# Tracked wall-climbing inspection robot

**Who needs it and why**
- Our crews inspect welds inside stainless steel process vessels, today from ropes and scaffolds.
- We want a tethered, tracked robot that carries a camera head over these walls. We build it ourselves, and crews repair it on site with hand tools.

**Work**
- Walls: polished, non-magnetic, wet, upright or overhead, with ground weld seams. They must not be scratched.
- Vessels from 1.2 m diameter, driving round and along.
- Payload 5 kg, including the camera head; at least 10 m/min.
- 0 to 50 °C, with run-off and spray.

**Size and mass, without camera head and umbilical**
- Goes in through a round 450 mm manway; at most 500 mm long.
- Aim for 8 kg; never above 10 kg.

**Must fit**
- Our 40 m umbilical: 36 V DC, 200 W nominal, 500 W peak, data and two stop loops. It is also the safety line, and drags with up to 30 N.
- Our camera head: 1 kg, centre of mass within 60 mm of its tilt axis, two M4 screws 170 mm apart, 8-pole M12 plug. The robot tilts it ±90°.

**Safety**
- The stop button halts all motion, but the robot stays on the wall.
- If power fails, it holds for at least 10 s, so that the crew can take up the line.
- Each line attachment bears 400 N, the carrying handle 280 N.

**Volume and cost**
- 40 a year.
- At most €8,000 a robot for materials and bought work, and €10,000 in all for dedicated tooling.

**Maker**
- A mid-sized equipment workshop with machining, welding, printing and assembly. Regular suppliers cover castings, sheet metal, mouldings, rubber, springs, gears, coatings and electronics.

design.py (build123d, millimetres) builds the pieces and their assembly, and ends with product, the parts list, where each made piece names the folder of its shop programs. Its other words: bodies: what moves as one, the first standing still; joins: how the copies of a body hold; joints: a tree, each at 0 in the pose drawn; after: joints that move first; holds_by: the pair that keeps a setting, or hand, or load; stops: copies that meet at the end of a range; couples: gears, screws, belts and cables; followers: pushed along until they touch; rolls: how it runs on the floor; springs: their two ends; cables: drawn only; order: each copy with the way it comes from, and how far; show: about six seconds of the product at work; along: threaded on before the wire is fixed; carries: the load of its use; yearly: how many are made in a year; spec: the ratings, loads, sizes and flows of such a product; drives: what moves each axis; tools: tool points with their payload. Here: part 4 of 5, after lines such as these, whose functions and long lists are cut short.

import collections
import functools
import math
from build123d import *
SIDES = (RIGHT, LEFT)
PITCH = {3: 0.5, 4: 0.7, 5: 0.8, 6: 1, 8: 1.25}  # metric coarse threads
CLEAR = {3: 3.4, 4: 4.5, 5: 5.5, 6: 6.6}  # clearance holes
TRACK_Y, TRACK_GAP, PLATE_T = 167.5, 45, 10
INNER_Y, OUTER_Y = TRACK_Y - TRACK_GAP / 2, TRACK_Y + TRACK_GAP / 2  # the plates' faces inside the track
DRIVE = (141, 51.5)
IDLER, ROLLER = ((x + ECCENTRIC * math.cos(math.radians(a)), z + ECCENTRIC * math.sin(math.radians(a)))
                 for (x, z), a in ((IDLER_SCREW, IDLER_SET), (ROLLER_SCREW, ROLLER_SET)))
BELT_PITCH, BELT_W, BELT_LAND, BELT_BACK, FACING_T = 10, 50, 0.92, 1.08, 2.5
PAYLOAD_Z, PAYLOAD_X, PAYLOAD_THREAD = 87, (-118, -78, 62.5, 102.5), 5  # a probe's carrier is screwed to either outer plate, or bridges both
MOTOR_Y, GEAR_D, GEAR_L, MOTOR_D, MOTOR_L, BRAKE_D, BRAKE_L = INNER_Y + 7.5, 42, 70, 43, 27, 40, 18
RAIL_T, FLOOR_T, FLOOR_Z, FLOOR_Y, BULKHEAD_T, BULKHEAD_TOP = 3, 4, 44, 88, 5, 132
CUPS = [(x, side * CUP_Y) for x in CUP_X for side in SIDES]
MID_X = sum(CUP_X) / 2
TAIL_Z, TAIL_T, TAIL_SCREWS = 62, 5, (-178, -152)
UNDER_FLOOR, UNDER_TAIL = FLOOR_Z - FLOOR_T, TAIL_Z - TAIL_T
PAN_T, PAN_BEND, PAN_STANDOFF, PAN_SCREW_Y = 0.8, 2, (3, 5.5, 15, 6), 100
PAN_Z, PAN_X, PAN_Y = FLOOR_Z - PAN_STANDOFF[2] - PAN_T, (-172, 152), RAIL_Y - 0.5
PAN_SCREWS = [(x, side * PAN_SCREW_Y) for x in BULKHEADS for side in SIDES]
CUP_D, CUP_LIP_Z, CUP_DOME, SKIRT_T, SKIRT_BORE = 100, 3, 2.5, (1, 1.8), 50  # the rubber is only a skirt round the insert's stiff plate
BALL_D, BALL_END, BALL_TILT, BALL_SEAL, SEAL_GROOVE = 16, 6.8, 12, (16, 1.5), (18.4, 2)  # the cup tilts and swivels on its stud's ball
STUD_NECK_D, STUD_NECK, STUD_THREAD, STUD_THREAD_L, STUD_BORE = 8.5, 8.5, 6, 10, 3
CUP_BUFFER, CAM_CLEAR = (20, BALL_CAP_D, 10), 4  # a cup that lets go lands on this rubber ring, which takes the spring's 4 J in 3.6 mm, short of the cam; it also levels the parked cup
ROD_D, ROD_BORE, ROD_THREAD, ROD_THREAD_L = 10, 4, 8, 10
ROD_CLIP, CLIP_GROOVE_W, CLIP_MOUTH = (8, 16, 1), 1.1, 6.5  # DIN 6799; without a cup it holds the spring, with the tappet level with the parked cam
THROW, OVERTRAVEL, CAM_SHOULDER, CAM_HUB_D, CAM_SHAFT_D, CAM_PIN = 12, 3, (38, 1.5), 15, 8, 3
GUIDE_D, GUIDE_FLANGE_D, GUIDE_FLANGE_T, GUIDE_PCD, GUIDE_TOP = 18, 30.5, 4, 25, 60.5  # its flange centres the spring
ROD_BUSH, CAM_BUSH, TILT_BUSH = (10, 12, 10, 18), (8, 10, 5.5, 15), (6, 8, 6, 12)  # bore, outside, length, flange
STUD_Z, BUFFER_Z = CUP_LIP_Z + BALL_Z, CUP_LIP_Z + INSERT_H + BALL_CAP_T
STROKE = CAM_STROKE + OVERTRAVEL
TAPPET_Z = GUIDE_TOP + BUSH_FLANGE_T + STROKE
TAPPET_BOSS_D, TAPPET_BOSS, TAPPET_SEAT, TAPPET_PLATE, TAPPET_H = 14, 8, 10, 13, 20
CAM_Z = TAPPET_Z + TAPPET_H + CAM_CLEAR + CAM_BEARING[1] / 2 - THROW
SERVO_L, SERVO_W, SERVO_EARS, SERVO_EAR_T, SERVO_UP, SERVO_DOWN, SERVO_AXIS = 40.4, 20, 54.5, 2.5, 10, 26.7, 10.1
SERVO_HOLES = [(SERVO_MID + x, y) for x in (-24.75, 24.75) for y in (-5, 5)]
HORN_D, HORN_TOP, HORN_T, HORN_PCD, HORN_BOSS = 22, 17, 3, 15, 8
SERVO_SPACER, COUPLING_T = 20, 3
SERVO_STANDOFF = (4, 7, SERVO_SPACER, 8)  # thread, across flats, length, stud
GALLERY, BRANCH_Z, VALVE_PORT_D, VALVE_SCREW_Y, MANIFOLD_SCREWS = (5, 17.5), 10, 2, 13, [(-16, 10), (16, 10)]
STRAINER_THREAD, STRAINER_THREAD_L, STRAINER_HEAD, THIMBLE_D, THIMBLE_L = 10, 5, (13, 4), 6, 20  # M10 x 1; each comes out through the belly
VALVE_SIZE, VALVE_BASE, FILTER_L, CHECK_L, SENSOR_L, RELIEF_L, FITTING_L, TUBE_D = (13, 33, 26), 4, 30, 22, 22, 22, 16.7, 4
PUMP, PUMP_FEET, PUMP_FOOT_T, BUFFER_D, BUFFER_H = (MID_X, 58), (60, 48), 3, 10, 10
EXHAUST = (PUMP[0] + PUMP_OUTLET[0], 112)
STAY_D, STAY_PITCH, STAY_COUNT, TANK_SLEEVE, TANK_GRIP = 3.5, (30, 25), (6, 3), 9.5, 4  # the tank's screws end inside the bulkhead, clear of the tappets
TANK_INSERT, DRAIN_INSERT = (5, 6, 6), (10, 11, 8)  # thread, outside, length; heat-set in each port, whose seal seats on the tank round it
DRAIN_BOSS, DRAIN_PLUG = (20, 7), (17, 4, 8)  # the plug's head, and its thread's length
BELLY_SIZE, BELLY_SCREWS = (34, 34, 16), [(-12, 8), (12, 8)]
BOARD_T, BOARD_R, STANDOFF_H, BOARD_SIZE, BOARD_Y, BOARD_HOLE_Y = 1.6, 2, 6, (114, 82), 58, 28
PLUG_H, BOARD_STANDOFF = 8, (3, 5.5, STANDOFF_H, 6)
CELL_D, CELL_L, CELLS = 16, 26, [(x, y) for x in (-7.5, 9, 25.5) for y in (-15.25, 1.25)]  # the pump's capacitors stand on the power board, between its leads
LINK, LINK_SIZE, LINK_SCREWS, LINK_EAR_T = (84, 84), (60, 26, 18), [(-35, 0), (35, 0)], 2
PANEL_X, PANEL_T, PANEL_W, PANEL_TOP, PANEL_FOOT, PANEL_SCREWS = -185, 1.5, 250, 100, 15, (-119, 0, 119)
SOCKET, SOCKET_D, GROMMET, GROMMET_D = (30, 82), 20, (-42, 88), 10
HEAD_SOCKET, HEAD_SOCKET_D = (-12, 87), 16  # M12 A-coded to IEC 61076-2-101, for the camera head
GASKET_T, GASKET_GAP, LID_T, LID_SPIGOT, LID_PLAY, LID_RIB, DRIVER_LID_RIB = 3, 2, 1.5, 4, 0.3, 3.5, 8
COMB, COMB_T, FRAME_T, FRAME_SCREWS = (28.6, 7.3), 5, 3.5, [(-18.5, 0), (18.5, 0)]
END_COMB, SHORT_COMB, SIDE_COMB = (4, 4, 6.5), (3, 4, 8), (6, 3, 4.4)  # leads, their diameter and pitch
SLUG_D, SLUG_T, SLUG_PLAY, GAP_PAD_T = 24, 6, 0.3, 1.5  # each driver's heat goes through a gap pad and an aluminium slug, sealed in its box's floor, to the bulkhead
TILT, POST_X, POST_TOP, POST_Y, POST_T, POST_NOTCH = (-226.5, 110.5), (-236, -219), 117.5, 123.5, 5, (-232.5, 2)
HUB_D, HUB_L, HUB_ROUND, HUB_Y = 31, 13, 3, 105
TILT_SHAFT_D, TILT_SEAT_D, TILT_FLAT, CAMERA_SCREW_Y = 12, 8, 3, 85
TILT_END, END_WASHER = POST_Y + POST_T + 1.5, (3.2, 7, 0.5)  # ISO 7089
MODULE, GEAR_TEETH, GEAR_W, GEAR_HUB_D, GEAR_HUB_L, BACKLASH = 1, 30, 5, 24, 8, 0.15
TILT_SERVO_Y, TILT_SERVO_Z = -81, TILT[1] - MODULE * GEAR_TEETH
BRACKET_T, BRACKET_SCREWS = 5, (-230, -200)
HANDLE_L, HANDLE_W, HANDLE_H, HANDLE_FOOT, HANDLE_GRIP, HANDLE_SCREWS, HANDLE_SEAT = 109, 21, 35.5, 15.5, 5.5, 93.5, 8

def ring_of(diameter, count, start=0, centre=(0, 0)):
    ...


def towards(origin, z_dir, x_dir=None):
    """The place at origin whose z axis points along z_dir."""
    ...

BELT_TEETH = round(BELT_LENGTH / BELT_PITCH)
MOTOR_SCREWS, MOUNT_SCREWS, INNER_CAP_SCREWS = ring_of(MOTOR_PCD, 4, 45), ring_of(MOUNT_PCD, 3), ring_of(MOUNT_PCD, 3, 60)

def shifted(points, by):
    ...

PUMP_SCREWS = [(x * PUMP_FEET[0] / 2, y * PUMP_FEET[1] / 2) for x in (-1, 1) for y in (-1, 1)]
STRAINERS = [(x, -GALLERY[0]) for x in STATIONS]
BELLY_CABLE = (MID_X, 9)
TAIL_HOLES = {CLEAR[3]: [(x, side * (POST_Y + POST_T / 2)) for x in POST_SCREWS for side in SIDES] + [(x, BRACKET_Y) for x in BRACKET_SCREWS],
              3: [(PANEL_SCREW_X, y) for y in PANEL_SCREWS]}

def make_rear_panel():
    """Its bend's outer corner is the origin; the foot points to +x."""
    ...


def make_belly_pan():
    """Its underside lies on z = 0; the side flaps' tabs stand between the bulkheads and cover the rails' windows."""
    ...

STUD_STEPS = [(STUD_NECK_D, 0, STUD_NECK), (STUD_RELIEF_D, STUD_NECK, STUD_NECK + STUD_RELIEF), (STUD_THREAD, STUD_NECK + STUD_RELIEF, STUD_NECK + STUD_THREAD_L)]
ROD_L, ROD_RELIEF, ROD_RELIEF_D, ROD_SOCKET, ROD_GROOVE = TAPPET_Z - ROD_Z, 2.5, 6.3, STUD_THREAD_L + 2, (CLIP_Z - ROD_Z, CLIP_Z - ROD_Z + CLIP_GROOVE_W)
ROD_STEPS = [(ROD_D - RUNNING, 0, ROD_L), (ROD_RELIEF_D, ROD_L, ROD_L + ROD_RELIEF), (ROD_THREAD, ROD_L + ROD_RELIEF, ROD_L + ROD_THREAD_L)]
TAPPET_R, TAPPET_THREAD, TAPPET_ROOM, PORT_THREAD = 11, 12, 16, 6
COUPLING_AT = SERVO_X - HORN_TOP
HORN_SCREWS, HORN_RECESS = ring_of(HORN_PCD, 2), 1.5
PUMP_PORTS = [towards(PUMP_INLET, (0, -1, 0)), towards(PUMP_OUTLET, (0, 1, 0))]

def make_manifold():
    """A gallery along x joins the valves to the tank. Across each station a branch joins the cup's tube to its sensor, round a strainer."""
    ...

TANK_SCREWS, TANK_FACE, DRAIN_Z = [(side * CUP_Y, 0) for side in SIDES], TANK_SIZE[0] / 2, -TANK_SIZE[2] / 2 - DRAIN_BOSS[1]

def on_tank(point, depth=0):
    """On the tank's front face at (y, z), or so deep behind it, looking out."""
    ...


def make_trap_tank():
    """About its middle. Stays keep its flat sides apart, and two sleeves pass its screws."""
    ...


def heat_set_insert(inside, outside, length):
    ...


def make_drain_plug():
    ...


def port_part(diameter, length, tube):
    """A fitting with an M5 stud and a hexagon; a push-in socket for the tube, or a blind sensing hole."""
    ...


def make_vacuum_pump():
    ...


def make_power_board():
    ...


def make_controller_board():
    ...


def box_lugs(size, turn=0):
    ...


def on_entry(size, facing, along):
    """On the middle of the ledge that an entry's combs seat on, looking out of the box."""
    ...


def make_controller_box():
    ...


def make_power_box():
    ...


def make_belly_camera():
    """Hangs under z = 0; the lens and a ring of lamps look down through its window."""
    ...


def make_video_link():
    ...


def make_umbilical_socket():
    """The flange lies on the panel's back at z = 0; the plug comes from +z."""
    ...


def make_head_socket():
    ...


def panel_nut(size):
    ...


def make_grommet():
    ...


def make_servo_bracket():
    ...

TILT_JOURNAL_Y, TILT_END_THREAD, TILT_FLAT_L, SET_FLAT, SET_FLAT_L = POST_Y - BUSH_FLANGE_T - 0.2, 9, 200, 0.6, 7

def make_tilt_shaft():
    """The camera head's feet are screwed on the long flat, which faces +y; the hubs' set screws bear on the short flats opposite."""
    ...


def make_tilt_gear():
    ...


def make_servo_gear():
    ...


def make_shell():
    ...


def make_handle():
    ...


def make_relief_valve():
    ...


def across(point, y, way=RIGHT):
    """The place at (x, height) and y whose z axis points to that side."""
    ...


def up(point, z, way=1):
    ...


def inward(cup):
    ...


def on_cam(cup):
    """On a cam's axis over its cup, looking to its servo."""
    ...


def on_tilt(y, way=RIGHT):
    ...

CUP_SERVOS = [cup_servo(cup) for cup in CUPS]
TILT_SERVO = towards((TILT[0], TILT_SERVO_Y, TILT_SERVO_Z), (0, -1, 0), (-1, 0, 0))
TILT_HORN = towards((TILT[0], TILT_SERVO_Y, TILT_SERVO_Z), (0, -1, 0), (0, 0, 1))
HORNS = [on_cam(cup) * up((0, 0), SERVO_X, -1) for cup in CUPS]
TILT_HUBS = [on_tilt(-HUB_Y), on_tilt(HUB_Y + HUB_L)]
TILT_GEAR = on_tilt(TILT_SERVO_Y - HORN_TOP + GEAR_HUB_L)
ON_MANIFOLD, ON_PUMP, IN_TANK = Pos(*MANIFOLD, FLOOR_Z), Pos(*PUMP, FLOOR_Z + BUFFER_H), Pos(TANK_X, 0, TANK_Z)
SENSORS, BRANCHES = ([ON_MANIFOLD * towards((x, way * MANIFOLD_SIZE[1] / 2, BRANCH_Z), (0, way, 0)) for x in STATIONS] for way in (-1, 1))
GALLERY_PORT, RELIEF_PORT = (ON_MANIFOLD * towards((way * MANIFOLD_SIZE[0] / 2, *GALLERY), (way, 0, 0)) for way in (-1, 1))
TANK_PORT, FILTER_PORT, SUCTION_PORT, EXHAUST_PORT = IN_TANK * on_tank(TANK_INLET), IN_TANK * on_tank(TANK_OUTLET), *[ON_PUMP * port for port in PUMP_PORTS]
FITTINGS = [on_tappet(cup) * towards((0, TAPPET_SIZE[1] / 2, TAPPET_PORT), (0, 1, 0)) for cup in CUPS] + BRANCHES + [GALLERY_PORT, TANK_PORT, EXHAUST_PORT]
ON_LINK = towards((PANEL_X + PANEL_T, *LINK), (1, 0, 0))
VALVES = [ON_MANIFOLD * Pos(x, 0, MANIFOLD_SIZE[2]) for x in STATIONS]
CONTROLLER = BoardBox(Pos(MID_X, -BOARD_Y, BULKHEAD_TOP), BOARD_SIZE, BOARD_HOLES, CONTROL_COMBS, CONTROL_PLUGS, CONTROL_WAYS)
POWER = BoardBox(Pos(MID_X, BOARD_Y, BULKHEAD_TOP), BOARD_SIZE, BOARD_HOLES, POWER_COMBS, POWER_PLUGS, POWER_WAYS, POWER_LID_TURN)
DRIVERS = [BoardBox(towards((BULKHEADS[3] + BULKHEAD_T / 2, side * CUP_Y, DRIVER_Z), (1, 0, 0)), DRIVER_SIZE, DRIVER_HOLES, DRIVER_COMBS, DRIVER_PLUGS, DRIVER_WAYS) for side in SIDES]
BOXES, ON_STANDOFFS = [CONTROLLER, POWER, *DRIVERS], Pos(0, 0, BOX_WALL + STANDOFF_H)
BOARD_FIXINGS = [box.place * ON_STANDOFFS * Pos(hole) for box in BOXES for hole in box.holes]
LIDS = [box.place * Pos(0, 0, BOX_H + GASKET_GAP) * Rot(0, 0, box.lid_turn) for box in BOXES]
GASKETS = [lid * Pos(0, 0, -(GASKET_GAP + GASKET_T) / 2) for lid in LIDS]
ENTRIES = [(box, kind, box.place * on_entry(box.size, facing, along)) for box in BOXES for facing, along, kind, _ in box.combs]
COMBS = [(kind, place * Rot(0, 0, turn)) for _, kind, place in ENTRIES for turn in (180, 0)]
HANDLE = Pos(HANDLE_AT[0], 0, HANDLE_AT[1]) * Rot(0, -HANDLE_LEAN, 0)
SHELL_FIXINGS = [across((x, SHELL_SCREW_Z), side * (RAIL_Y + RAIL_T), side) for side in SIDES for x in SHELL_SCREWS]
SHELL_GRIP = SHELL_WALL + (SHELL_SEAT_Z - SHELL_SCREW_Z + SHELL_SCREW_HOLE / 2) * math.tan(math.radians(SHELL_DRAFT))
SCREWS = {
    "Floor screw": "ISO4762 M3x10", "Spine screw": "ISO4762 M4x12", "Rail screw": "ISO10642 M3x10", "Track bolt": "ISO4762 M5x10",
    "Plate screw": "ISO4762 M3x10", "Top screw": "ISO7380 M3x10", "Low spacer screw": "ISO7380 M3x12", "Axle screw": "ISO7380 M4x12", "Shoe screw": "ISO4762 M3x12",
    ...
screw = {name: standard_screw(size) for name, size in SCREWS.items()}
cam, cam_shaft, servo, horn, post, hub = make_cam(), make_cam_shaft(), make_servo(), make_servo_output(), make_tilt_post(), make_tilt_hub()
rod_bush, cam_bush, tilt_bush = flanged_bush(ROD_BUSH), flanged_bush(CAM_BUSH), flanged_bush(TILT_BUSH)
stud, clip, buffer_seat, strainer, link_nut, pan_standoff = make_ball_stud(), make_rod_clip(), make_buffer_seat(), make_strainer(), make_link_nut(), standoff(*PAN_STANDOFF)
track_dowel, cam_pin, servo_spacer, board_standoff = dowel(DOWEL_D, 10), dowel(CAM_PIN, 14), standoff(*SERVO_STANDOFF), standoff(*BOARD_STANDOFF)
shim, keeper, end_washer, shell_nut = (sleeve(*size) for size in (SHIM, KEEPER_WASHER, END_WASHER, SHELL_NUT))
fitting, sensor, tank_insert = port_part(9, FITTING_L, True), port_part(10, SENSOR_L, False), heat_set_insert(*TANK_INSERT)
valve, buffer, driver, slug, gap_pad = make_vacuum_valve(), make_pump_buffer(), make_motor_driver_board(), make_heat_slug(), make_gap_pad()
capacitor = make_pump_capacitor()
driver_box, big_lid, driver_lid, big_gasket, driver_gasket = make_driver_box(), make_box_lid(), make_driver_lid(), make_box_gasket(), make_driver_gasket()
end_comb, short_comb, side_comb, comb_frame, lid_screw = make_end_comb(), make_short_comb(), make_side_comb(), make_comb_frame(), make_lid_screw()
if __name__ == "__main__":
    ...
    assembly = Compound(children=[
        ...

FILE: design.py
        *[on_cam(at) * up(point, COUPLING_AT - COUPLING_T, -1) * screw["Horn screw"] for at in CUPS for point in HORN_SCREWS],  # Horn screw
        *[place * servo for place in CUP_SERVOS],  # Servo
        *[place * horn for place in HORNS],  # Servo output
        *[place * up(point, SERVO_EAR_T + SERVO_SPACER, -1) * servo_spacer for place in CUP_SERVOS for point in SERVO_HOLES],  # Servo spacer
        *[place * up(point, 0, -1) * screw["Servo screw"] for place in CUP_SERVOS for point in SERVO_HOLES],  # Servo screw

        ON_MANIFOLD * make_manifold(),  # Manifold-1
        *[ON_MANIFOLD * up(point, -FLOOR_T, -1) * screw["Manifold screw"] for point in MANIFOLD_SCREWS],  # Manifold screw
        *[place * valve for place in VALVES],  # Vacuum valve
        *[place * Pos(0, way * VALVE_SCREW_Y, VALVE_BASE) * screw["Valve screw"] for place in VALVES for way in (-1, 1)],  # Valve screw
        *[ON_MANIFOLD * up(point, 0) * strainer for point in STRAINERS],  # Strainer
        *[place * sensor for place in SENSORS],  # Vacuum sensor
        *[place * fitting for place in FITTINGS],  # Push-in fitting
        RELIEF_PORT * make_relief_valve(),  # Relief valve-1
        IN_TANK * make_trap_tank(),  # Trap tank-1
        *[port * tank_insert for port in (TANK_PORT, FILTER_PORT)],  # Tank insert
        *[IN_TANK * on_tank(point) * up((0, 0), -TANK_GRIP, -1) * screw["Tank screw"] for point in TANK_SCREWS],  # Tank screw
        IN_TANK * up((0, 0), DRAIN_Z, -1) * heat_set_insert(*DRAIN_INSERT),  # Drain insert-1
        IN_TANK * up((0, 0), DRAIN_Z, -1) * make_drain_plug(),  # Drain plug-1
        FILTER_PORT * port_part(10, FILTER_L, True),  # Air filter-1
        SUCTION_PORT * port_part(9, CHECK_L, True),  # Check valve-1
        ON_PUMP * make_vacuum_pump(),  # Vacuum pump-1
        *[ON_PUMP * up(point, -BUFFER_H) * buffer for point in PUMP_SCREWS],  # Pump buffer
        *[ON_PUMP * up(point, PUMP_FOOT_T) * screw["Pump screw"] for point in PUMP_SCREWS],  # Pump screw

        CONTROLLER.place * make_controller_box(),  # Controller box-1
        POWER.place * make_power_box(),  # Power box-1
        *[box.place * driver_box for box in DRIVERS],  # Driver box
        *[box.place * slug for box in DRIVERS],  # Heat slug
        *[box.place * Pos(0, 0, SLUG_T) * gap_pad for box in DRIVERS],  # Gap pad
        *[place * end_comb for kind, place in COMBS if kind == END_COMB],  # End comb
        *[place * short_comb for kind, place in COMBS if kind == SHORT_COMB],  # Short comb
        *[place * side_comb for kind, place in COMBS if kind == SIDE_COMB],  # Side comb
        *[place * Pos(0, 0, COMB_T) * comb_frame for _, _, place in ENTRIES],  # Comb frame
        *[place * up(point, COMB_T + FRAME_T) * lid_screw for _, _, place in ENTRIES for point in FRAME_SCREWS],  # Frame screw
        *[place * big_gasket for place in GASKETS[:2]],  # Box gasket
        *[place * driver_gasket for place in GASKETS[2:]],  # Driver gasket
        *[place * big_lid for place in LIDS[:2]],  # Box lid
        *[place * driver_lid for place in LIDS[2:]],  # Driver lid
        *[lid * up(tuple(lug.position)[:2], LID_T) * lid_screw for box, lid in zip(BOXES, LIDS) for lug in box_lugs(box.size)],  # Lid screw
        CONTROLLER.place * ON_STANDOFFS * make_controller_board(),  # Controller board-1
        POWER.place * ON_STANDOFFS * make_power_board(),  # Power board-1
        *[POWER.place * ON_STANDOFFS * Pos(*point, BOARD_T) * capacitor for point in CELLS],  # Pump capacitor
        *[box.place * ON_STANDOFFS * driver for box in DRIVERS],  # Motor driver board
        *[place * Pos(0, 0, -STANDOFF_H) * board_standoff for place in BOARD_FIXINGS],  # Standoff
        *[place * Pos(0, 0, BOARD_T) * screw["Board screw"] for place in BOARD_FIXINGS],  # Board screw
        Pos(MID_X, 0, UNDER_FLOOR) * make_belly_camera(),  # Belly camera-1
        *[up(point, FLOOR_Z) * screw["Belly camera screw"] for point in shifted(BELLY_SCREWS, (MID_X, 0))],  # Belly camera screw
        ON_LINK * make_video_link(),  # Video link-1
        *[ON_LINK * up(point, -PANEL_T, -1) * link_nut for point in LINK_SCREWS],  # Link nut
        *[ON_LINK * up(point, LINK_EAR_T) * screw["Link screw"] for point in LINK_SCREWS],  # Link screw
        Pos(PANEL_X, 0, TAIL_Z) * make_rear_panel(),  # Rear panel-1
        *[up(point, TAIL_Z + PANEL_T) * screw["Panel screw"] for point in TAIL_HOLES[3]],  # Panel screw
        towards((PANEL_X + PANEL_T, *SOCKET), (-1, 0, 0)) * make_umbilical_socket(),  # Umbilical socket-1
        towards((PANEL_X, *SOCKET), (-1, 0, 0)) * panel_nut(SOCKET_D),  # Socket nut-1
        towards((PANEL_X + PANEL_T, *HEAD_SOCKET), (-1, 0, 0)) * make_head_socket(),  # Head socket-1
        towards((PANEL_X, *HEAD_SOCKET), (-1, 0, 0)) * panel_nut(HEAD_SOCKET_D),  # Head socket nut-1
        towards((PANEL_X, *GROMMET), (1, 0, 0)) * make_grommet(),  # Grommet-1
        *[up(point, FLOOR_Z, -1) * pan_standoff for point in PAN_SCREWS],  # Pan standoff
        Pos(0, 0, PAN_Z) * make_belly_pan(),  # Belly pan-1
        *[up(point, PAN_Z, -1) * end_washer for point in PAN_SCREWS],  # Pan washer
        *[up(point, PAN_Z - END_WASHER[2], -1) * screw["Pan screw"] for point in PAN_SCREWS],  # Pan screw

        *[across((0, 0), y) * post for y in (-POST_Y, POST_Y + POST_T)],  # Tilt post
        across((0, 0), TILT_SERVO_Y + BRACKET_T) * make_servo_bracket(),  # Servo bracket-1
        *[up(point, UNDER_TAIL, -1) * screw["Post screw"] for point in TAIL_HOLES[CLEAR[3]]],  # Post screw
        *[on_tilt(side * POST_Y, -side) * tilt_bush for side in SIDES],  # Tilt bush
        on_tilt(0) * make_tilt_shaft(),  # Tilt shaft-1
        *[place * hub for place in TILT_HUBS],  # Tilt hub
        *[place * towards((0, SET_FLAT - TILT_SEAT_D / 2 - 12, HUB_L / 2), (0, -1, 0)) * screw["Hub set screw"] for place in TILT_HUBS],  # Hub set screw
        TILT_GEAR * make_tilt_gear(),  # Tilt gear-1
        TILT_GEAR * towards((0, TILT_FLAT + 8, GEAR_HUB_L / 2), (0, 1, 0)) * screw["Gear set screw"],  # Gear set screw-1
        *[on_tilt(side * TILT_END, side) * end_washer for side in SIDES],  # Shaft end washer
        *[on_tilt(side * (TILT_END + END_WASHER[2]), side) * screw["Shaft end screw"] for side in SIDES],  # Shaft end screw
        *[up((TILT[0], side * CAMERA_SCREW_Y), TILT[1] + TILT_FLAT) * screw["Camera screw"] for side in SIDES],  # Camera screw
        TILT_SERVO * servo,  # Tilt servo-1
        TILT_HORN * horn,  # Tilt servo output-1
        TILT_HORN * Pos(0, 0, HORN_TOP) * make_servo_gear(),  # Servo gear-1
        *[TILT_HORN * up(point, HORN_TOP + GEAR_W) * screw["Gear screw"] for point in HORN_SCREWS],  # Gear screw
        *[TILT_SERVO * up(point, SERVO_EAR_T) * screw["Thread-locked servo screw"] for point in SERVO_HOLES],  # Thread-locked servo screw

        Pos(0, 0, 0) * make_shell(),  # Shell-1
        *[place * Pos(0, 0, SHELL_GRIP) * screw["Shell screw"] for place in SHELL_FIXINGS],  # Shell screw
        HANDLE * make_handle(),  # Handle-1
        *[HANDLE * Pos(way * HANDLE_SCREWS / 2, 0, HANDLE_SEAT) * screw["Handle screw"] for way in (-1, 1)],  # Handle screw
    ])


# ---------------------------------------------------------------- the product

def copies(name, count, run=0):
    """The names of one run of a piece's copies."""
    return [f"{name}-{run * count + k + 1}" for k in range(count)]


def made(folder, material, finish, *threads):
    return {"folder": folder, "material": material, "finish": finish, **({"threads": list(threads)} if threads else {})}


def bought(name, material, finish, grams, *threads, **more):
    return {"bought": name, "material": material, "finish": finish, "grams": grams, **({"threads": list(threads)} if threads else {}), **more}


def thread(d, z0, z1, at=(0, 0), male=False):
    return {"male": male, "d": d, "pitch": PITCH.get(d, 1), "from": [*at, z0], "to": [*at, z1]}


def put(names, way, travel=20):
    return {"put": [names] if isinstance(names, str) else names, "from": list(way), "travel": travel}


def spot(place, *point):
    return tuple(round(v, 2) for v in (place * Pos(*point)).position)


def cable(d, finish, *stops, first="frame"):
    """A cable between two (point, way out) ends, through points or (point, way on) guides on the frame; its start may ride on another body."""
    points = [Vector(stop if len(stop) == 3 else stop[0]) for stop in stops]
    ways = [(b - a) / (b - a).length ** 2 + (c - b) / (c - b).length ** 2 if len(stop) == 3 else Vector(stop[1]) for stop, a, b, c in zip(stops[1:], points, points[1:], points[2:])]
    return {"d": d, "finish": finish, "through": [["frame" if k else first, list(point), [round(v, 3) for v in way.normalized()]]
                                                  for k, (point, way) in enumerate(zip(points, [Vector(stops[0][1]), *ways, -Vector(stops[-1][1])]))]}


def outlet(place, point, way=(0, 0, 1)):
    """Where a lead or tube leaves a piece, and which way."""
    return spot(place, *point), Vector(spot(place, *(Vector(point) + way))) - spot(place, *point)


def out_of(box, lead, way=1):
    """From a lead's plug, along under the lid, and out through its comb."""
    facing, along, (count, _, pitch), leads = next(comb for comb in box.combs if lead in comb[3])
    hole = outlet(box.place * on_entry(box.size, facing, along), ((leads.index(lead) - (count - 1) / 2) * pitch, 0, COMB_T / 2), (0, 0, way))
    return [outlet(box.place * ON_STANDOFFS, (*box.plugs[lead], BOARD_T + PLUG_H)), *[spot(box.place, *point) for point in box.ways.get(lead, [])], hole]


def into(box, lead):
    return out_of(box, lead, -1)[::-1]


def round_the_edge(lead):
    """Up between the controller's box and the shell, and in through a side comb."""
    stops = into(CONTROLLER, lead)
    x, y, z = stops[0][0]
    return [((x, y - 13, z - 34), Z), ((x, y - 13, z - 12), Z), *stops]


def stud_threads(size, flats, length, stud):
    return thread(size, 0, -stud, male=True), thread(size, length, length - min(stud, length - 1.5))


ALUMINIUM, HARD_ALUMINIUM, ACETAL = "aluminium 6061-T6", "aluminium 7075-T6", "acetal (POM)"
ANODISED, HARD_ANODISED, WHITE, GREY, TUBE = "aluminium", "#46484c hard anodised aluminium", "#f0f0ec plastic", "dark grey paint", "#4a90d9 plastic"
GEAR_MOTOR = "brushless planetary gear motor 36 V 70 W, 8.5 N m at 45 rpm, sealed to IP65 with its Hall sensors, encoder and power-off brake"  # 113:1; the brake holds 17 N m at the pulley
SERVO = "waterproof brushless servo 12 V, 7.5 N m, 270 deg, steel gears, magnetic encoder, with round metal horn"  # stall torque; a third of it lasts
TILT_DRIVE = "waterproof digital servo 12 V, 3.2 N m, 270 deg, steel gears, potentiometer, with round metal horn"
BELT = f"timing belt T10, {BELT_W} wide, endless, {BELT_TEETH * BELT_PITCH} long, {BELT_TEETH} teeth, polyamide fabric on the teeth, with notched guide ridge and red rubber facing"
THIN_BEARING, CAM_RINGS = "thin section bearing 50 x 65 x 7, radial, 6.1 kN", "thin section bearing 35 x 47 x 7, radial, 4 kN"  # both with rubber seals, the first with C3 play
STANDOFF = "{4} hexagon spacer M{0} x {2} with a stud of {3}, {1} across flats"
PORT_STUD = thread(5, 0, -4, male=True)
SIDE_NAMES, CUP_NAMES = ("right", "left"), ("rear right", "rear left", "front right", "front left")
CUP_LANDS = math.floor(math.degrees(math.acos(1 - (CUP_LIP_Z + CAM_CLEAR) / THROW)))  # the cam's angle as the lip meets a flat wall
CAM_BULKHEADS = ((2, 1), (3, 4))  # the one with the servos first
X, Y, Z = (1, 0, 0), (0, 1, 0), (0, 0, 1)
BACK, BELOW = (-1, 0, 0), (0, 0, -1)


def track_steps(k):
    """One track unit, built up on its inner plate."""
    side, hand = SIDES[k], SIDE_NAMES[k].capitalize()
    out, inside = (0, side, 0), (0, -side, 0)
    one = lambda name: f"{name}-{k + 1}"
    steps = [{"put": [f"{hand} inner plate-1"]}, put(copies("Track dowel", 2, k), inside),
             {"group": f"{SIDE_NAMES[k]} motor", "steps": [
                 {"put": [one("Gear motor"), one("Gear motor shaft")]}, put(one("Parallel key"), X, 10), put(one("Motor mount"), out, 50),
                 put(copies("Motor screw", 4, k), out)]},
             put(f"@{SIDE_NAMES[k]} motor", inside, 50), put(copies("Mount screw", 3, k), inside), put(one("Inner cap"), inside, 120),
             put(copies("Inner cap screw", 3, k), inside),
             {"group": f"{SIDE_NAMES[k]} drum", "steps": [  # each bearing is pressed by its tight ring; the drum then slides on mount and key by hand
                 {"put": [one("Drive drum")]}, put([one("Drum bearing inner ring"), one("Drum bearing outer ring")], inside),
                 put([one("Nose bearing inner ring"), one("Nose bearing outer ring")], out)]},
             put(f"@{SIDE_NAMES[k]} drum", out, 40), put(one("Drive pulley"), out, 60), put(copies("Thread-locked pulley screw", 6, k), out)]
    for w, wheel in enumerate(("Idler", "Corner roller")):
        n, group = 2 * k + w, f"{SIDE_NAMES[k]} {wheel.lower()}"
        rings = [[f"Wheel bearing {ring} ring-{2 * n + end}" for ring in ("inner", "outer")] for end in (1, 2)]
        steps += [{"group": group, "steps": [{"put": [one(wheel)]}, put(rings[0], (0, -1, 0)), put(f"Eccentric axle-{n + 1}", Y, 55), put(rings[1], Y),
                                             put(f"Wheel shim-{2 * n + 1}", (0, -1, 0)), put(f"Wheel shim-{2 * n + 2}", Y)]},
                  put(f"@{group}", out, 35)]
    fixings = lambda plate: copies("Plate screw", 8, plate) + copies("Top screw", 5, plate) + copies("Low spacer screw", 1, plate)
    return steps + [
        {"group": f"{SIDE_NAMES[k]} sole", "steps": [{"put": [one("Lower truss")]}, put(copies("Shoe", 2, k), BELOW), put(copies("Shoe screw", 4, k), BELOW)]},
        put(f"@{SIDE_NAMES[k]} sole", out, 35), put(one("Upper truss"), out, 35), put(copies("Track spacer", 4, k), out, 35), put(fixings(2 * k), inside),
        {"put": [one("Track belt"), one("Belt facing")], "in_place": "wound"},  # endless: it is slipped on from the side, with the idler's axle turned slack and the corner roller out
        put(f"{hand} outer plate-1", out), put(fixings(2 * k + 1) + copies("Axle screw", 2, k), out), put(f"{hand} nose cap-1", out),
        put(copies("Nose cap screw", 2, k) + [one("Nose screw")], out)]


def lift_steps(k):
    """One lift, on the floor plate. A long M6 screw, put up through the guide into the rod, leads the rod in and draws the spring down until the clip
    can go on; the lift is then captive, and the cams go in over it with no load."""
    one, group = lambda name: f"{name}-{k + 1}", lambda what: f"{CUP_NAMES[k]} {what}"
    return [{"group": group("guide"), "steps": [{"put": [one("Rod guide")]}, put(f"Rod bush-{2 * k + 1}", Z), put(f"Rod bush-{2 * k + 2}", BELOW)]},
            put("@" + group("guide"), Z), put(one("Buffer seat"), BELOW), put(copies("Guide screw", 3, k), BELOW), put(one("Cup spring"), Z, 30),
            {"group": group("tappet"), "steps": [{"put": [one("Tappet")]}, put(one("Push-in fitting"), (0, -SIDES[k % 2], 0)), put(one("Cup rod"), BELOW)]},
            put("@" + group("tappet"), Z, 80), put(one("Rod clip"), BACK), put(one("Cup buffer"), BELOW)]


def cup_steps(k):
    """One cup on its stud, which is screwed into the rod while the bulkheads keep the tappet from turning."""
    one, group = lambda name: f"{name}-{k + 1}", f"{CUP_NAMES[k]} pad"
    return [{"group": group, "steps": [
        {"put": [one("Cup insert")]}, put(one("Lip film"), Z), {"put": [one("Suction cup")], "in_place": "poured"},  # compression-moulded on insert and film at once
        put(one("Glide pad"), BELOW), put(one("Ball seal"), Z), put(one("Ball stud"), Z), put(one("Ball cap"), Z, 30),
        put(copies("Ball cap screw", 3, k), Z)]}, put("@" + group, BELOW, 30)]


def cam_steps(pair):
    """A pair of cams with their servos, between two bulkheads."""
    name, way, (inner, outer) = ("rear cams", "front cams")[pair], inward(CUPS[2 * pair]), CAM_BULKHEADS[pair]
    middle, away, ks = (way, 0, 0), (-way, 0, 0), (2 * pair, 2 * pair + 1)
    steps = [{"put": [f"Bulkhead-{inner}"]}, put([f"Cam bush-{2 * k + 1}" for k in ks], away)]
    for k in ks:
        one, side = lambda piece: f"{piece}-{k + 1}", SIDES[k % 2]
        steps += [{"group": f"{CUP_NAMES[k]} servo", "steps": [{"put": [one("Servo"), one("Servo output")]}, put(one("Cam shaft"), away), put(copies("Horn screw", 2, k), away)]},
                  put(copies("Servo spacer", 4, k), middle), put(f"@{CUP_NAMES[k]} servo", middle, 65), put(copies("Servo screw", 4, k), middle, 35),
                  {"group": f"{CUP_NAMES[k]} eccentric", "steps": [{"put": [one("Cam")]}, put([one("Cam bearing inner ring"), one("Cam bearing outer ring")], middle),
                                                                   put(one("Keeper washer"), middle), put(one("Keeper screw"), middle)]},
                  put(f"@{CUP_NAMES[k]} eccentric", away, 50), put(one("Cam pin"), (0, side, 0))]
    steps += [{"group": f"{name} cheek", "steps": [{"put": [f"Bulkhead-{outer}"]}, put([f"Cam bush-{2 * k + 2}" for k in ks], middle)]}, put(f"@{name} cheek", away)]
    return [{"group": name, "steps": steps}, put(f"@{name}", Z, 90), put(copies("Floor screw", 6, pair), BELOW)]


def entry_steps(n):
    _, kind, place = ENTRIES[n]
    name, way = {END_COMB: "End", SHORT_COMB: "Short", SIDE_COMB: "Side"}[kind], [round(v) for v in place.z_axis.direction]
    pair = copies(f"{name} comb", 2, sum(other[1] == kind for other in ENTRIES[:n]))
    return [*[put(comb, way) for comb in pair], put(f"Comb frame-{n + 1}", way), put(copies("Frame screw", 2, n), way)]


def box_steps(k):
    """One board in its box. The leads are clamped in their entries before the standoffs hold the box down, and plugged in before the lid goes on."""
    box, before, big = BOXES[k], BOXES[:k], k < 2
    run = lambda name, count: copies(name, sum(map(count, before + [box])))[sum(map(count, before)):]
    way, cover, n = Z if big else X, "Box" if big else "Driver", k % 2 + 1
    if big:
        name = ("Controller", "Power")[k]
        steps, circuit = [{"put": [f"{name} box-1"]}], ("Controller board-1", "@power board")[k]
    else:
        steps, circuit = [{"put": [f"Driver box-{n}"]}, put(f"Heat slug-{n}", way, 40), put(f"Gap pad-{n}", way, 40)], f"Motor driver board-{n}"
    steps += [step for m, entry in enumerate(ENTRIES) if entry[0] is box for step in entry_steps(m)]
    return [{"group": f"box {k + 1}", "steps": steps}, put(f"@box {k + 1}", way, 60 if big else 20),
            put(run("Standoff", lambda other: len(other.holes)), way, 45), put(circuit, way, 45), put(run("Board screw", lambda other: len(other.holes)), way, 45),
            put(f"{cover} gasket-{n}", way), put(f"{cover} lid-{n}", way), put(run("Lid screw", lambda other: len(box_lugs(other.size))), way)]


def tube_end(port, length=FITTING_L):
    return outlet(port, (0, 0, length))


def air_line(k):
    """From a cup's tappet, through the bulkhead's window, to its branch."""
    way = ([(-62, 5, 70)], [(-50, 3, 87), (-31, 3, 70)], [(37, 5, 69)], [(27, 1, 87), (7, 4, 69)])[k]
    return cable(TUBE_D, TUBE, tube_end(FITTINGS[k]), *way, tube_end(BRANCHES[k]), first=f"{CUP_NAMES[k]} rod")


def servo_lead(k):
    """Under the right servos, and round the controller's edge."""
    start, stops, way = outlet(CUP_SERVOS[k], (SERVO_AXIS, 0, 4 - SERVO_DOWN), X), round_the_edge(f"servo {k + 1}"), inward(CUPS[k])
    turn = [(9, -35, 111), (20, -42, 102), (27, -66, 97)] if CUPS[k][1] < 0 else [(8, 9, 116), (26, -52, 106), (34, -94, 104)]
    return cable(3, "red plastic", start, *[(start[0][0] - way * back, y, z) for back, y, z in turn], *stops)

def drive_leads(k):
    side, box, name = SIDES[k], DRIVERS[k], f"{SIDE_NAMES[k]} drive"

    def to_motor(lead, along, diameter, *detour):
        """Aslant over the driver's lid, and down before it."""
        stops = out_of(box, lead)
        x, y, z = stops[-1][0]
        return *stops, (x + 4, y + 10, z + 13), (x + 13, y + 23, z + 11), *detour, ((DRIVE[0], side * (MOTOR_Y - along), DRIVE[1] + diameter / 2), Z)

    supply = ([(86, -1, 154), (103, -33, 161)], [(81, 44, 163)])[k]
    signal = ([(95, -58, 163)], [(88, -4, 159), (86, 39, 156), (101, 52, 160)])[k]
    round_the_phases = ([], [(150, 79, 142)])[k]
    return [cable(4, "black rubber", *to_motor("phases", GEAR_L + MOTOR_L - 4, MOTOR_D)),
            cable(4, "grey plastic", *to_motor("feedback", GEAR_L + MOTOR_L + BRAKE_L / 2, BRAKE_D, *round_the_phases)),
            cable(4, "red plastic", *out_of(POWER, name), *supply, *into(box, "supply")),
            cable(4, "grey plastic", *out_of(CONTROLLER, name), *signal, *into(box, "signal"))]


def from_pin(pin, way=Z, radius=14):
    """A quarter turn between the rear panel and the tank."""
    return pin, (tuple(round(v, 2) for v in Vector(pin[0]) + (Vector(X) + way) * radius), way)


SOCKET_PINS = [((PANEL_X + PANEL_T + 12, *point), X) for point in ring_of(8, 4, 45, SOCKET)]
HEAD_PINS = [((PANEL_X + PANEL_T + 13, *point), X) for point in ring_of(5, 2, 0, HEAD_SOCKET)]
LINK_TOP = [outlet(ON_LINK, (along, LINK_SIZE[1] / 2, LINK_SIZE[2] / 2), Y) for along in (-24, -12, 0)]
LINK_FRONT = [outlet(ON_LINK, (along, -5, LINK_SIZE[2])) for along in (-26, 12)]

# Air. Cup, stud, rod, tappet, tube, sensor, strainer, valve, gallery, tank, filter, check valve, pump; every thread on this way takes sealant, and the rod's is locked
#   for good. The relief valve holds gallery and tank at -45 kPa, where a flat cup pulls its stud with 235 N; its spring passes 162 N of that to the tracks, and the
#   rest slides on PTFE. It stays flat down to -31 kPa. Each sensor lies on the cup's side of strainer and valve, so a choked cup shows as lost.
#   Without power a valve is open to the tank, through its check valve; energised, it vents the cup. The cam presses a cup on the wall and turns back.
# Rails. 36 V from the umbilical, which can give 14 A, through the power board's 7.5 A fuse (5.8 A lasting and 7.6 A peak if everything worked at once); its leads have 1 mm2 cores.
#   36 V behind the stop relay, through a 4 A fuse to each motor driver (2 A lasting, 2.9 A peak), and through 0.5 A there to its brake.
#   12 V, 4 A from the power board, with a fuse on every lead that leaves a box: pump (1 A; 2 A fuse), each valve (0.15 A; 250 mA), lamps (500 mA), each drive's
#   sensors (250 mA), video link (750 mA) and the head's socket (1 A). The controller's 3.3 V regulator rides out a clearing fuse on a capacitor behind a diode,
#   each 3.3 V lead has 125 mA, and the pump runs unless the processor holds it off.
#   12 V, 5 A from a second converter behind the stop relay, through the controller: five servos, which work one at a time while the tracks stand (1.7 A at work, 4.8 A at stall).
#   Six capacitors in series on the power board are charged from the 36 V to 15 V, and balanced. If the 36 V fail, they feed pump, valves and controller through
#   a 12 V converter; a diode keeps the video link and the head's socket off them, and the controller drops the lamps and the drives' sensors.
#   A clamp diode on the servos' 12 V takes what the cups' springs drive back through the servos, and the tilt servo's thin lead has a 2.5 A fuse.
# Each gear motor: three phases from its driver by the black lead; Hall sensors, encoder and brake (a switch on the driver) by the grey one.
# Each driver: 36 V by the red lead; enable, direction, speed and brake from the controller, and the encoder back, by the grey one.
# Servos, valves, pump and lamps: outputs of the controller. Vacuum sensors: its analogue inputs. Belly camera: the video link.
# The head's socket: 12 V by the red lead; video, and the bus for its pan, zoom and lamps, by the black one from the video link.
# The stop button is on the operator's station, and its two loops come down the umbilical and the yellow leads. One feeds the stop relay's coil: open, it takes
#   the supply from all seven drives, and the brakes fall in. The other goes to a gate on the controller, ahead of the drivers' enable. The pump keeps running.
product = {
    "name": "Tracked wall-climbing inspection robot",
    "yearly": 40,
    "pieces": {
        "Shell": made("shell", "ABS", "#f2f2f4 plastic"),
        "Right outer plate": made("outer_plate_right", ALUMINIUM, ANODISED), "Left outer plate": made("outer_plate_left", ALUMINIUM, ANODISED),
        "Right inner plate": made("inner_plate_right", ALUMINIUM, ANODISED), "Left inner plate": made("inner_plate_left", ALUMINIUM, ANODISED),
        "Right nose cap": made("nose_cap_right", "HDPE", WHITE), "Left nose cap": made("nose_cap_left", "HDPE", WHITE),
        "Inner cap": made("inner_cap", "HDPE", WHITE), "Shoe": made("shoe", "HDPE", WHITE),
        "Lower truss": made("lower_truss", ALUMINIUM, HARD_ANODISED), "Upper truss": made("upper_truss", ALUMINIUM, HARD_ANODISED),
        "Track spacer": made("track_spacer", ALUMINIUM, ANODISED), "Eccentric axle": made("eccentric_axle", HARD_ALUMINIUM, ANODISED),
        "Drive pulley": made("pulley", ACETAL, WHITE), "Idler": made("idler", ACETAL, WHITE), "Corner roller": made("corner_roller", ACETAL, WHITE),
        "Drive drum": made("drive_drum", ALUMINIUM, ANODISED), "Motor mount": made("motor_mount", ALUMINIUM, ANODISED),
        "Tether eye": made("tether_eye", "stainless spring steel 301", "stainless steel"),
        "Floor plate": made("floor_plate", ALUMINIUM, ANODISED), "Bulkhead": made("bulkhead", ALUMINIUM, ANODISED),
        "Right rail": made("rail_right", ALUMINIUM, ANODISED), "Left rail": made("rail_left", ALUMINIUM, ANODISED),
        "Handle spine": made("handle_spine", ALUMINIUM, ANODISED), "Tail plate": made("tail_plate", ALUMINIUM, ANODISED),
        "Rear panel": made("rear_panel", "aluminium 5052-H32", ANODISED), "Belly pan": made("belly_pan", "PP", "dark grey plastic"),
        "Suction cup": made("suction_cup", "rubber NBR", "black rubber"),
        "Lip film": made("lip_film", "PTFE", WHITE), "Glide pad": made("glide_pad", "PTFE", WHITE),
        "Cup insert": made("cup_insert", ALUMINIUM, ANODISED), "Ball cap": made("ball_cap", ACETAL, WHITE), "Cup buffer": made("cup_buffer", "rubber NBR", "black rubber"),
        "Ball stud": made("ball_stud", HARD_ALUMINIUM, HARD_ANODISED, thread(*STUD_STEPS[-1], male=True)), "Buffer seat": made("buffer_seat", "PA12", WHITE),
        "Cup rod": made("cup_rod", HARD_ALUMINIUM, HARD_ANODISED, thread(*ROD_STEPS[-1], male=True), thread(STUD_THREAD, 0, ROD_SOCKET)),
        "Rod guide": made("rod_guide", ALUMINIUM, ANODISED), "Tappet": made("tappet", ALUMINIUM, HARD_ANODISED, thread(ROD_THREAD, 0, TAPPET_THREAD)),
        "Cup spring": made("cup_spring", "spring steel", "zinc steel"), "Cam": made("cam", ALUMINIUM, ANODISED), "Cam shaft": made("cam_shaft", HARD_ALUMINIUM, HARD_ANODISED),
        "Manifold": made("manifold", ALUMINIUM, ANODISED), "Trap tank": made("trap_tank", "PA12", GREY),
        "Tilt post": made("tilt_post", ALUMINIUM, ANODISED), "Servo bracket": made("servo_bracket", ALUMINIUM, ANODISED),
        "Tilt shaft": made("tilt_shaft", HARD_ALUMINIUM, HARD_ANODISED), "Tilt hub": made("tilt_hub", ACETAL, WHITE),
        "Tilt gear": made("tilt_gear", HARD_ALUMINIUM, HARD_ANODISED), "Servo gear": made("servo_gear", HARD_ALUMINIUM, HARD_ANODISED),
        "Power board": made("power_board", "FR4", "green"), "Controller board": made("controller_board", "FR4", "green"),
        "Motor driver board": made("motor_driver_board", "FR4", "green"), "Heat slug": made("heat_slug", ALUMINIUM, ANODISED),
        "Controller box": made("controller_box", "PA12", GREY), "Power box": made("power_box", "PA12", GREY), "Driver box": made("driver_box", "PA12", GREY),
        "Box lid": made("box_lid", "PA12", GREY), "Driver lid": made("driver_lid", "PA12", GREY), "Comb frame": made("comb_frame", "PA12", WHITE),
        "Box gasket": made("box_gasket", "foam", "black rubber"), "Driver gasket": made("driver_gasket", "foam", "black rubber"),  # closed-cell EPDM
        **{f"{name} comb": made(f"{name.lower()}_comb", "rubber EPDM", "black rubber") for name in ("End", "Short", "Side")},

        "Handle": bought("bridge handle 94 mm, two M6 counterbores", "PA6-GF30", "black plastic", 32),
        "Track belt": bought(BELT, "polyurethane rubber", "#e4e8e6 plastic", 215, flexible=True),
        "Belt facing": bought(BELT, "rubber", "#a3313c rubber", 110, flexible=True),
        "Gear motor": bought(GEAR_MOTOR, "steel", "black paint", 610, *[thread(4, 0, -9, at) for at in MOTOR_SCREWS]),
        "Gear motor shaft": bought(GEAR_MOTOR, "steel", "steel", 35),
        "Parallel key": bought("round-ended key 4 x 4 x 16 to DIN 6885", "steel", "steel", 1.9),
        "Drum bearing inner ring": bought(THIN_BEARING, "steel", "steel", 20.7), "Drum bearing outer ring": bought(THIN_BEARING, "steel", "steel", 30.5),
        "Cam bearing inner ring": bought(CAM_RINGS, "steel", "steel", 12), "Cam bearing outer ring": bought(CAM_RINGS, "steel", "steel", 17),
        "Keeper washer": bought("large washer ISO7093 M3, 9 x 0.8, stainless steel", "stainless steel 304", "stainless steel", 0.35),
        "Wheel shim": bought("shim ring 12 x 18 x 1, stainless steel, DIN 988", "stainless steel 304", "stainless steel", 1.1),
        **{f"{name} bearing {ring} ring": {"bought": size} for name, size in (("Nose", "BEARING 6804"), ("Wheel", "BEARING 6801")) for ring in ("inner", "outer")},
        "Servo": bought(SERVO, "aluminium", "black paint", 81), "Tilt servo": bought(TILT_DRIVE, "pa6, glass-filled", "black plastic", 63.8),
        **{f"{name} output": bought(unit, "aluminium", "aluminium", 4, *[thread(3, HORN_TOP, HORN_TOP - HORN_T, at) for at in HORN_SCREWS])
           for name, unit in (("Servo", SERVO), ("Tilt servo", TILT_DRIVE))},
        "Servo spacer": bought(STANDOFF.format(*SERVO_STANDOFF, "aluminium"), "aluminium", "plain aluminium", 2.3, *stud_threads(*SERVO_STANDOFF)),
        **{f"{name} bush": bought("flanged plain bush {} x {} x {}, flange {}, plastic".format(*size), "filled pa6 with solid lubricant", "dark grey plastic", grams)
           for name, size, grams in (("Rod", ROD_BUSH, 0.7), ("Cam", CAM_BUSH, 0.37), ("Tilt", TILT_BUSH, 0.28))},
        "Vacuum pump": bought("diaphragm vacuum pump 12 V 12 W, 12 L/min, brushless, sealed to IP65", "aluminium", "dark grey paint", 260,
                              *[{**thread(5, 0, 0), "from": list(spot(port, 0, 0, 0)), "to": list(spot(port, 0, 0, -PORT_THREAD))} for port in PUMP_PORTS]),
        "Pump buffer": bought("rubber buffer mount 10 x 10 M3, stud and tapped hole", "rubber", "black rubber", 2.5,
                              thread(3, 0, -FLOOR_T, male=True), thread(3, BUFFER_H, BUFFER_H - 5)),
        "Vacuum valve": bought("3/2 solenoid valve 12 V 1.8 W, normally open, with check valve, manifold mounting, potted coil, IP67", "PBT-GF30", "black plastic", 22),
        "Strainer": bought("screw-in strainer M10 x 1 with seal, 0.5 mm stainless mesh", "acetal (POM)", "black plastic", 1.5, thread(STRAINER_THREAD, 0, STRAINER_THREAD_L, male=True)),
        "Air filter": bought("water-repellent vacuum filter M5, 4 mm tube", "PC", "clear", 5, PORT_STUD),
        "Check valve": bought("check valve M5, 4 mm tube, 1 kPa to open", "PBT-GF30", "grey plastic", 3, PORT_STUD),
        "Drain plug": bought("blanking plug M10 with seal", "PA6", "black plastic", 1.7, {**thread(DRAIN_INSERT[0], 0, -DRAIN_PLUG[2], male=True), "pitch": 1.5}),
        "Vacuum sensor": bought("vacuum sensor M5, 0 to -100 kPa, 3.3 V, for wet air, IP67", "PBT-GF30", "grey plastic", 5, PORT_STUD),
        "Push-in fitting": bought("push-in pneumatic fitting M5, 4 mm tube, straight, 10 bar", "brass", "nickel", 3.5, PORT_STUD),
        "Relief valve": bought("vacuum relief valve M5 with inlet filter, set to -45 kPa", "brass", "nickel", 8, PORT_STUD),
        "Standoff": bought(STANDOFF.format(*BOARD_STANDOFF, "brass"), "brass", "brass", 1.2, *stud_threads(*BOARD_STANDOFF)),
        "Pan standoff": bought(STANDOFF.format(*PAN_STANDOFF, "aluminium"), "aluminium", "plain aluminium", 1.1, *stud_threads(*PAN_STANDOFF)),
        "Gap pad": bought(f"thermal gap pad {SLUG_D} x {GAP_PAD_T}, 3 W/m K, self-adhesive", "silicone", "grey rubber", 1.5),
        "Pump capacitor": bought(f"double-layer capacitor 2.7 V 25 F, {CELL_D} x {CELL_L}, radial leads, for 65 C, or 85 C at 2.3 V", "aluminium", "black plastic", 7.5),
        "Belly camera": bought("sealed camera module 12 V 3 W with ring of lamps", "aluminium", "black paint", 40, *[thread(3, 0, -6, at) for at in BELLY_SCREWS]),
        "Video link": bought("video and data link module 12 V 4 W, potted, IP67", "aluminium", "black paint", 45),
        "Umbilical socket": bought("sealed circular panel socket, 8 poles, 60 V 15 A", "aluminium", "nickel", 16, thread(SOCKET_D, PANEL_T, 13, male=True)),
        "Socket nut": bought("panel nut M20 x 1", "brass", "nickel", 3, thread(SOCKET_D, 0, 2.5)),
        "Grommet": bought("rubber grommet for a 10 mm hole, 10 x 6, 1.5 mm panel", "rubber", "black rubber", 0.5),
        "Head socket": bought("sealed M12 A panel socket, 8 poles, 30 V 2 A", "brass", "nickel", 20, thread(HEAD_SOCKET_D, PANEL_T, 10, male=True)),
        "Head socket nut": bought("panel nut M16 x 1", "brass", "nickel", 2.4, thread(HEAD_SOCKET_D, 0, 2.5)),
        "Ball seal": {"bought": "ORING {}x{}".format(*BALL_SEAL)}, "Rod clip": {"bought": f"DIN6799 {ROD_CLIP[0]}", "finish": "stainless steel"},
        **{f"{name} screw": {"bought": "TAPPING 2.9x9.5", "finish": "stainless steel"} for name in ("Lid", "Frame")},
        "Track dowel": {"bought": "ISO2338 4x10"}, "Cam pin": {"bought": "ISO2338 3x14"},
        **{f"{name} insert": {"bought": "INSERT M{0}x{2}".format(*size)} for name, size in (("Tank", TANK_INSERT), ("Drain", DRAIN_INSERT))},
        "Shell nut": {"bought": "STANDOFF M4x6", "finish": "stainless steel"}, "Link nut": {"bought": "CLINCH M3", "finish": "stainless steel"},
        **{f"{name} washer": {"bought": "ISO7089 M3", "finish": "stainless steel"} for name in ("Shaft end", "Pan")},
        **{name: {"bought": size, "finish": "stainless steel"} for name, size in SCREWS.items()}},
    "bodies": {
        "frame": ["Floor plate-1"],
        **{f"{name} pulley": [f"{piece}-{k + 1}" for piece in ("Drive pulley", "Drive drum", "Gear motor shaft", "Parallel key", "Drum bearing outer ring", "Nose bearing inner ring")]
           + copies("Thread-locked pulley screw", 6, k) for k, name in enumerate(SIDE_NAMES)},
        **{f"{name} {wheel.lower()}": [f"{wheel}-{k + 1}"] + copies("Wheel bearing outer ring", 2, 2 * k + w)
           for k, name in enumerate(SIDE_NAMES) for w, wheel in enumerate(("Idler", "Corner roller"))},
        **{f"{name} cam": [f"{piece}-{k + 1}" for piece in ("Cam", "Cam bearing inner ring", "Keeper washer", "Keeper screw", "Cam shaft", "Cam pin", "Servo output")]
           + copies("Horn screw", 2, k) for k, name in enumerate(CUP_NAMES)},
        **{f"{name} cam ring": [f"Cam bearing outer ring-{k + 1}"] for k, name in enumerate(CUP_NAMES)},
        **{f"{name} rod": [f"{piece}-{k + 1}" for piece in ("Cup rod", "Rod clip", "Ball stud", "Tappet", "Push-in fitting")] for k, name in enumerate(CUP_NAMES)},
        **{f"{name} cup": [f"{piece}-{k + 1}" for piece in ("Cup insert", "Suction cup", "Lip film", "Glide pad", "Ball seal", "Ball cap")] + copies("Ball cap screw", 3, k)
           for k, name in enumerate(CUP_NAMES)},
        "camera cradle": ["Tilt shaft-1", "Tilt gear-1", "Gear set screw-1"]
        + [c for piece in ("Tilt hub", "Hub set screw", "Shaft end washer", "Shaft end screw", "Camera screw") for c in copies(piece, 2)],
        "tilt pinion": ["Servo gear-1", "Tilt servo output-1"] + copies("Gear screw", 2)},
    "joins": [
        *[[f"Track dowel-{2 * k + n}", f"{name.capitalize()} inner plate-1", "press"] for k, name in enumerate(SIDE_NAMES) for n in (1, 2)],
        *[[f"{ring} ring-{k}", f"{seat}-{k}", "press"] for k in (1, 2)
          for ring, seat in (("Drum bearing outer", "Drive drum"), ("Nose bearing inner", "Drive drum"))],
        *[[nut, f"{name.capitalize()} rail-1", "press"] for k, name in enumerate(SIDE_NAMES) for nut in copies("Shell nut", 2, k)],
        *[[ring, f"Eccentric axle-{n + 1}", "press"] for n in range(4) for ring in copies("Wheel bearing inner ring", 2, n)],
        *[[ring, f"{('Idler', 'Corner roller')[n % 2]}-{n // 2 + 1}", "press"] for n in range(4) for ring in copies("Wheel bearing outer ring", 2, n)],
        *[[bush, f"Rod guide-{k + 1}", "press"] for k in range(4) for bush in copies("Rod bush", 2, k)],
        *[[bush, f"Bulkhead-{n}", "press"] for k in range(4) for bush, n in zip(copies("Cam bush", 2, k), CAM_BULKHEADS[k // 2])],
        *[[f"{piece}-{k}", f"{seat}-{k}", "press"] for k in range(1, 5) for piece, seat in (("Cam pin", "Cam shaft"), ("Cam bearing inner ring", "Cam"))],
        *[[f"Belt facing-{k}", f"Track belt-{k}", "glue"] for k in (1, 2)],
        *[[f"Suction cup-{k}", f"{piece}-{k}", "overmould"] for k in range(1, 5) for piece in ("Cup insert", "Lip film")],
        *[[f"Cup buffer-{k}", f"Buffer seat-{k}", "glue"] for k in range(1, 5)],
        *[[f"{piece}-{k}", f"{seat}-{k}", "snap"] for k in range(1, 5) for piece, seat in (("Rod clip", "Cup rod"), ("Glide pad", "Cup insert"))],
        *[[f"Heat slug-{k}", f"{piece}-{k}", "glue"] for k in (1, 2) for piece in ("Driver box", "Gap pad")],
        *[[cell, "Power board-1", "glue"] for cell in copies("Pump capacitor", len(CELLS))],  # soldered, and bedded in silicone
        *[[f"Tilt bush-{k}", f"Tilt post-{k}", "press"] for k in (1, 2)], ["Grommet-1", "Rear panel-1", "snap"],
        *[[nut, "Rear panel-1", "press"] for nut in copies("Link nut", 2)], *[[insert, "Trap tank-1", "press"] for insert in copies("Tank insert", 2) + ["Drain insert-1"]]],
    "joints": [
        *[{"name": f"{name} {joint}", "type": "hinge", "on": "frame", "moves": f"{name} {body}", "at": [centre[0], side * TRACK_Y, centre[1]], "axis": list(Y)}
          for side, name in zip(SIDES, SIDE_NAMES) for joint, body, centre in (("track", "pulley", DRIVE), ("idler", "idler", IDLER), ("roller", "corner roller", ROLLER))],
        *[{"name": f"{name} cam", "type": "hinge", "on": "frame", "moves": f"{name} cam", "at": [*cup, CAM_Z], "axis": [math.copysign(1, -cup[1]), 0, 0], "range": [0, 180]}
          for cup, name in zip(CUPS, CUP_NAMES)],
        *[{"name": f"{name} cam ring", "type": "hinge", "on": f"{name} cam", "moves": f"{name} cam ring", "at": [*cup, CAM_Z + THROW], "axis": list(X)}
          for cup, name in zip(CUPS, CUP_NAMES)],
        *[{"name": f"{name} lift", "type": "slide", "on": "frame", "moves": f"{name} rod", "at": [*cup, GUIDE_TOP], "axis": list(BELOW), "range": [0, STROKE]}
          for cup, name in zip(CUPS, CUP_NAMES)],
        *[{"name": f"{name} swivel", "type": "ball", "on": f"{name} rod", "moves": f"{name} cup", "at": [*cup, STUD_Z], "axis": list(Z), "range": [-BALL_TILT, BALL_TILT],
           "after": {f"{name} cam": CUP_LANDS}, "holds_by": [f"Ball seal-{k + 1}", f"Ball stud-{k + 1}"]} for k, (cup, name) in enumerate(zip(CUPS, CUP_NAMES))],
        {"name": "camera tilt", "type": "hinge", "on": "frame", "moves": "camera cradle", "at": [TILT[0], 0, TILT[1]], "axis": list(Y), "range": [-90, 90]},
        {"name": "tilt pinion", "type": "hinge", "on": "frame", "moves": "tilt pinion", "at": [TILT[0], TILT_SERVO_Y, TILT_SERVO_Z], "axis": list(Y)}],
    "stops": [{"joint": f"{name} lift", "at": at, "between": [f"{piece}-{k + 1}", other]}
              for k, name in enumerate(CUP_NAMES) for at, piece, other in ((0, "Ball cap", f"Cup buffer-{k + 1}"), (STROKE, "Tappet", f"Rod bush-{2 * k + 1}"))],
    "couples": [
        *[{"follows": f"{name} {joint}", "drive": f"{name} track", "between": [f"{wheel}-{k + 1}", f"Drive pulley-{k + 1}"], "belt": f"Track belt-{k + 1}"}
          for k, name in enumerate(SIDE_NAMES) for joint, wheel in (("idler", "Idler"), ("roller", "Corner roller"))],
        {"follows": "tilt pinion", "drive": "camera tilt", "ratio": -1, "between": ["Servo gear-1", "Tilt gear-1"]}],
    "followers": [{"joint": f"{name} lift", "between": [f"Tappet-{k + 1}", f"Cam bearing outer ring-{k + 1}"], "toward": -1} for k, name in enumerate(CUP_NAMES)],
    "springs": [{"copy": f"Cup spring-{k + 1}", "from": ["frame", [*cup, FLOOR_Z]], "to": [f"{name} rod", [*cup, TAPPET_Z + TAPPET_SEAT]]}
                for k, (cup, name) in enumerate(zip(CUPS, CUP_NAMES))],
    "rolls": {"along": list(X), "wheels": [[f"{name} track", f"Drive pulley-{k + 1}"] for k, name in enumerate(SIDE_NAMES)], "driven_by": "right track"},
    "drives": [
        *[{"joint": f"{name} track", "by": [f"Gear motor-{k + 1}", f"Gear motor shaft-{k + 1}"], "rated": 8.5, "peak": 12, "speed": 267, "brake": True} for k, name in enumerate(SIDE_NAMES)],
        *[{"joint": f"{name} cam", "by": [f"Servo-{k + 1}", f"Servo output-{k + 1}"], "rated": 2.5, "peak": 7.5, "speed": 180} for k, name in enumerate(CUP_NAMES)],
        {"joint": "camera tilt", "by": ["Tilt servo-1", "Tilt servo output-1"], "rated": 1.1, "peak": 3.2, "speed": 45}],
    "tools": [{"on": "Right outer plate-1", "at": [sum(PAYLOAD_X) / len(PAYLOAD_X), -OUTER_Y - PLATE_T, PAYLOAD_Z], "payload_kg": 5}],
    "cables": [
        *[air_line(k) for k in range(4)],
        cable(TUBE_D, TUBE, tube_end(GALLERY_PORT), tube_end(TANK_PORT)),
        cable(TUBE_D, TUBE, tube_end(FILTER_PORT, FILTER_L), (-51, -3, 96), tube_end(SUCTION_PORT, CHECK_L)),
        cable(TUBE_D, TUBE, tube_end(EXHAUST_PORT), ((*EXHAUST, 74), BELOW), ((*EXHAUST, PAN_Z - 2), Z)),
        cable(4, "red plastic", *from_pin(SOCKET_PINS[1]), (-149, 28, 143), *into(POWER, "inlet")),
        cable(4, "yellow plastic", *from_pin(SOCKET_PINS[0]), (-149, 34, 143), *into(POWER, "stop")),
        cable(4, "yellow plastic", *from_pin(SOCKET_PINS[2], (0, -1, 0)), (-159, -22, 98), (-153, -28, 131), *into(CONTROLLER, "stop")),
        cable(3, "grey plastic", *from_pin(SOCKET_PINS[3], Y, 15.5), LINK_FRONT[0]),
        cable(4, "grey plastic", LINK_TOP[1], (-167, 37, 132), (-150, -18, 152), (-120, -40, 161), *into(CONTROLLER, "link")),
        cable(4, "red plastic", LINK_TOP[2], (-141, 69, 140), (-108, 55, 158), *into(POWER, "video")),
        cable(4, "red plastic", *from_pin(HEAD_PINS[0]), (-151, 10, 135), (-124, 38, 147), *into(POWER, "head")),
        cable(3, "black rubber", *from_pin(HEAD_PINS[1], Z, 10), (-168, 4, 116), (-173, 43, 116), LINK_TOP[0]),
        cable(4, "red plastic", *out_of(POWER, "controller"), (78, -3, 158), *into(CONTROLLER, "power")),
        *drive_leads(0), *drive_leads(1), *[servo_lead(k) for k in range(4)],
        *[cable(3, "black rubber", outlet(VALVES[k], (0, -9, 20), (0, -1, 0)), spot(VALVES[k], 0, -52, 28), *round_the_edge(f"valve {k + 1}")) for k in range(4)],
        *[cable(3, "grey plastic", outlet(SENSORS[k], (0, 0, SENSOR_L)), spot(VALVES[k], -3, -66, 4), *round_the_edge(f"sensor {k + 1}")) for k in range(4)],
        cable(4, "black rubber", outlet(ON_PUMP, (-32, -17.5, 20), (0, -1, 0)), (-52, 7, 96), (-63, -8, 106), (-79, -18, 117), (-92, -25, 133), *into(CONTROLLER, "pump")),
        cable(3, "black rubber", ((MID_X - 2.5, BELLY_CABLE[1], UNDER_FLOOR), Z), (-19, 17, 59), (-54, 46, 62), (-63, 71, 61), (-105, 111, 69), (-139, 129, 73), LINK_FRONT[1]),
        cable(4, "red plastic", ((MID_X + 2, BELLY_CABLE[1], UNDER_FLOOR), Z), (1, 4, 74), (54, -15, 115), (69, -26, 136), *into(CONTROLLER, "lights")),
        cable(4, "black rubber", outlet(TILT_SERVO, (SERVO_AXIS, 0, 4 - SERVO_DOWN), X), (-252, -43, 87), (-243, -29, 93),
              ((PANEL_X, *GROMMET), X), (-163, -41, 108), (-146, -44, 142), *into(CONTROLLER, "tilt"))],
    "order": [
        {"put": ["Floor plate-1"]}, put("Belly camera-1", BELOW), put(copies("Belly camera screw", 2), Z),
        {"group": "manifold", "steps": [
            {"put": ["Manifold-1"]}, put(copies("Vacuum valve", 4), Z), put(copies("Valve screw", 8), Z), put(copies("Push-in fitting", 4, 1), Y),
            put(copies("Vacuum sensor", 4), (0, -1, 0)), put(copies("Strainer", 4), BELOW, 25), put("Push-in fitting-9", BACK)]},
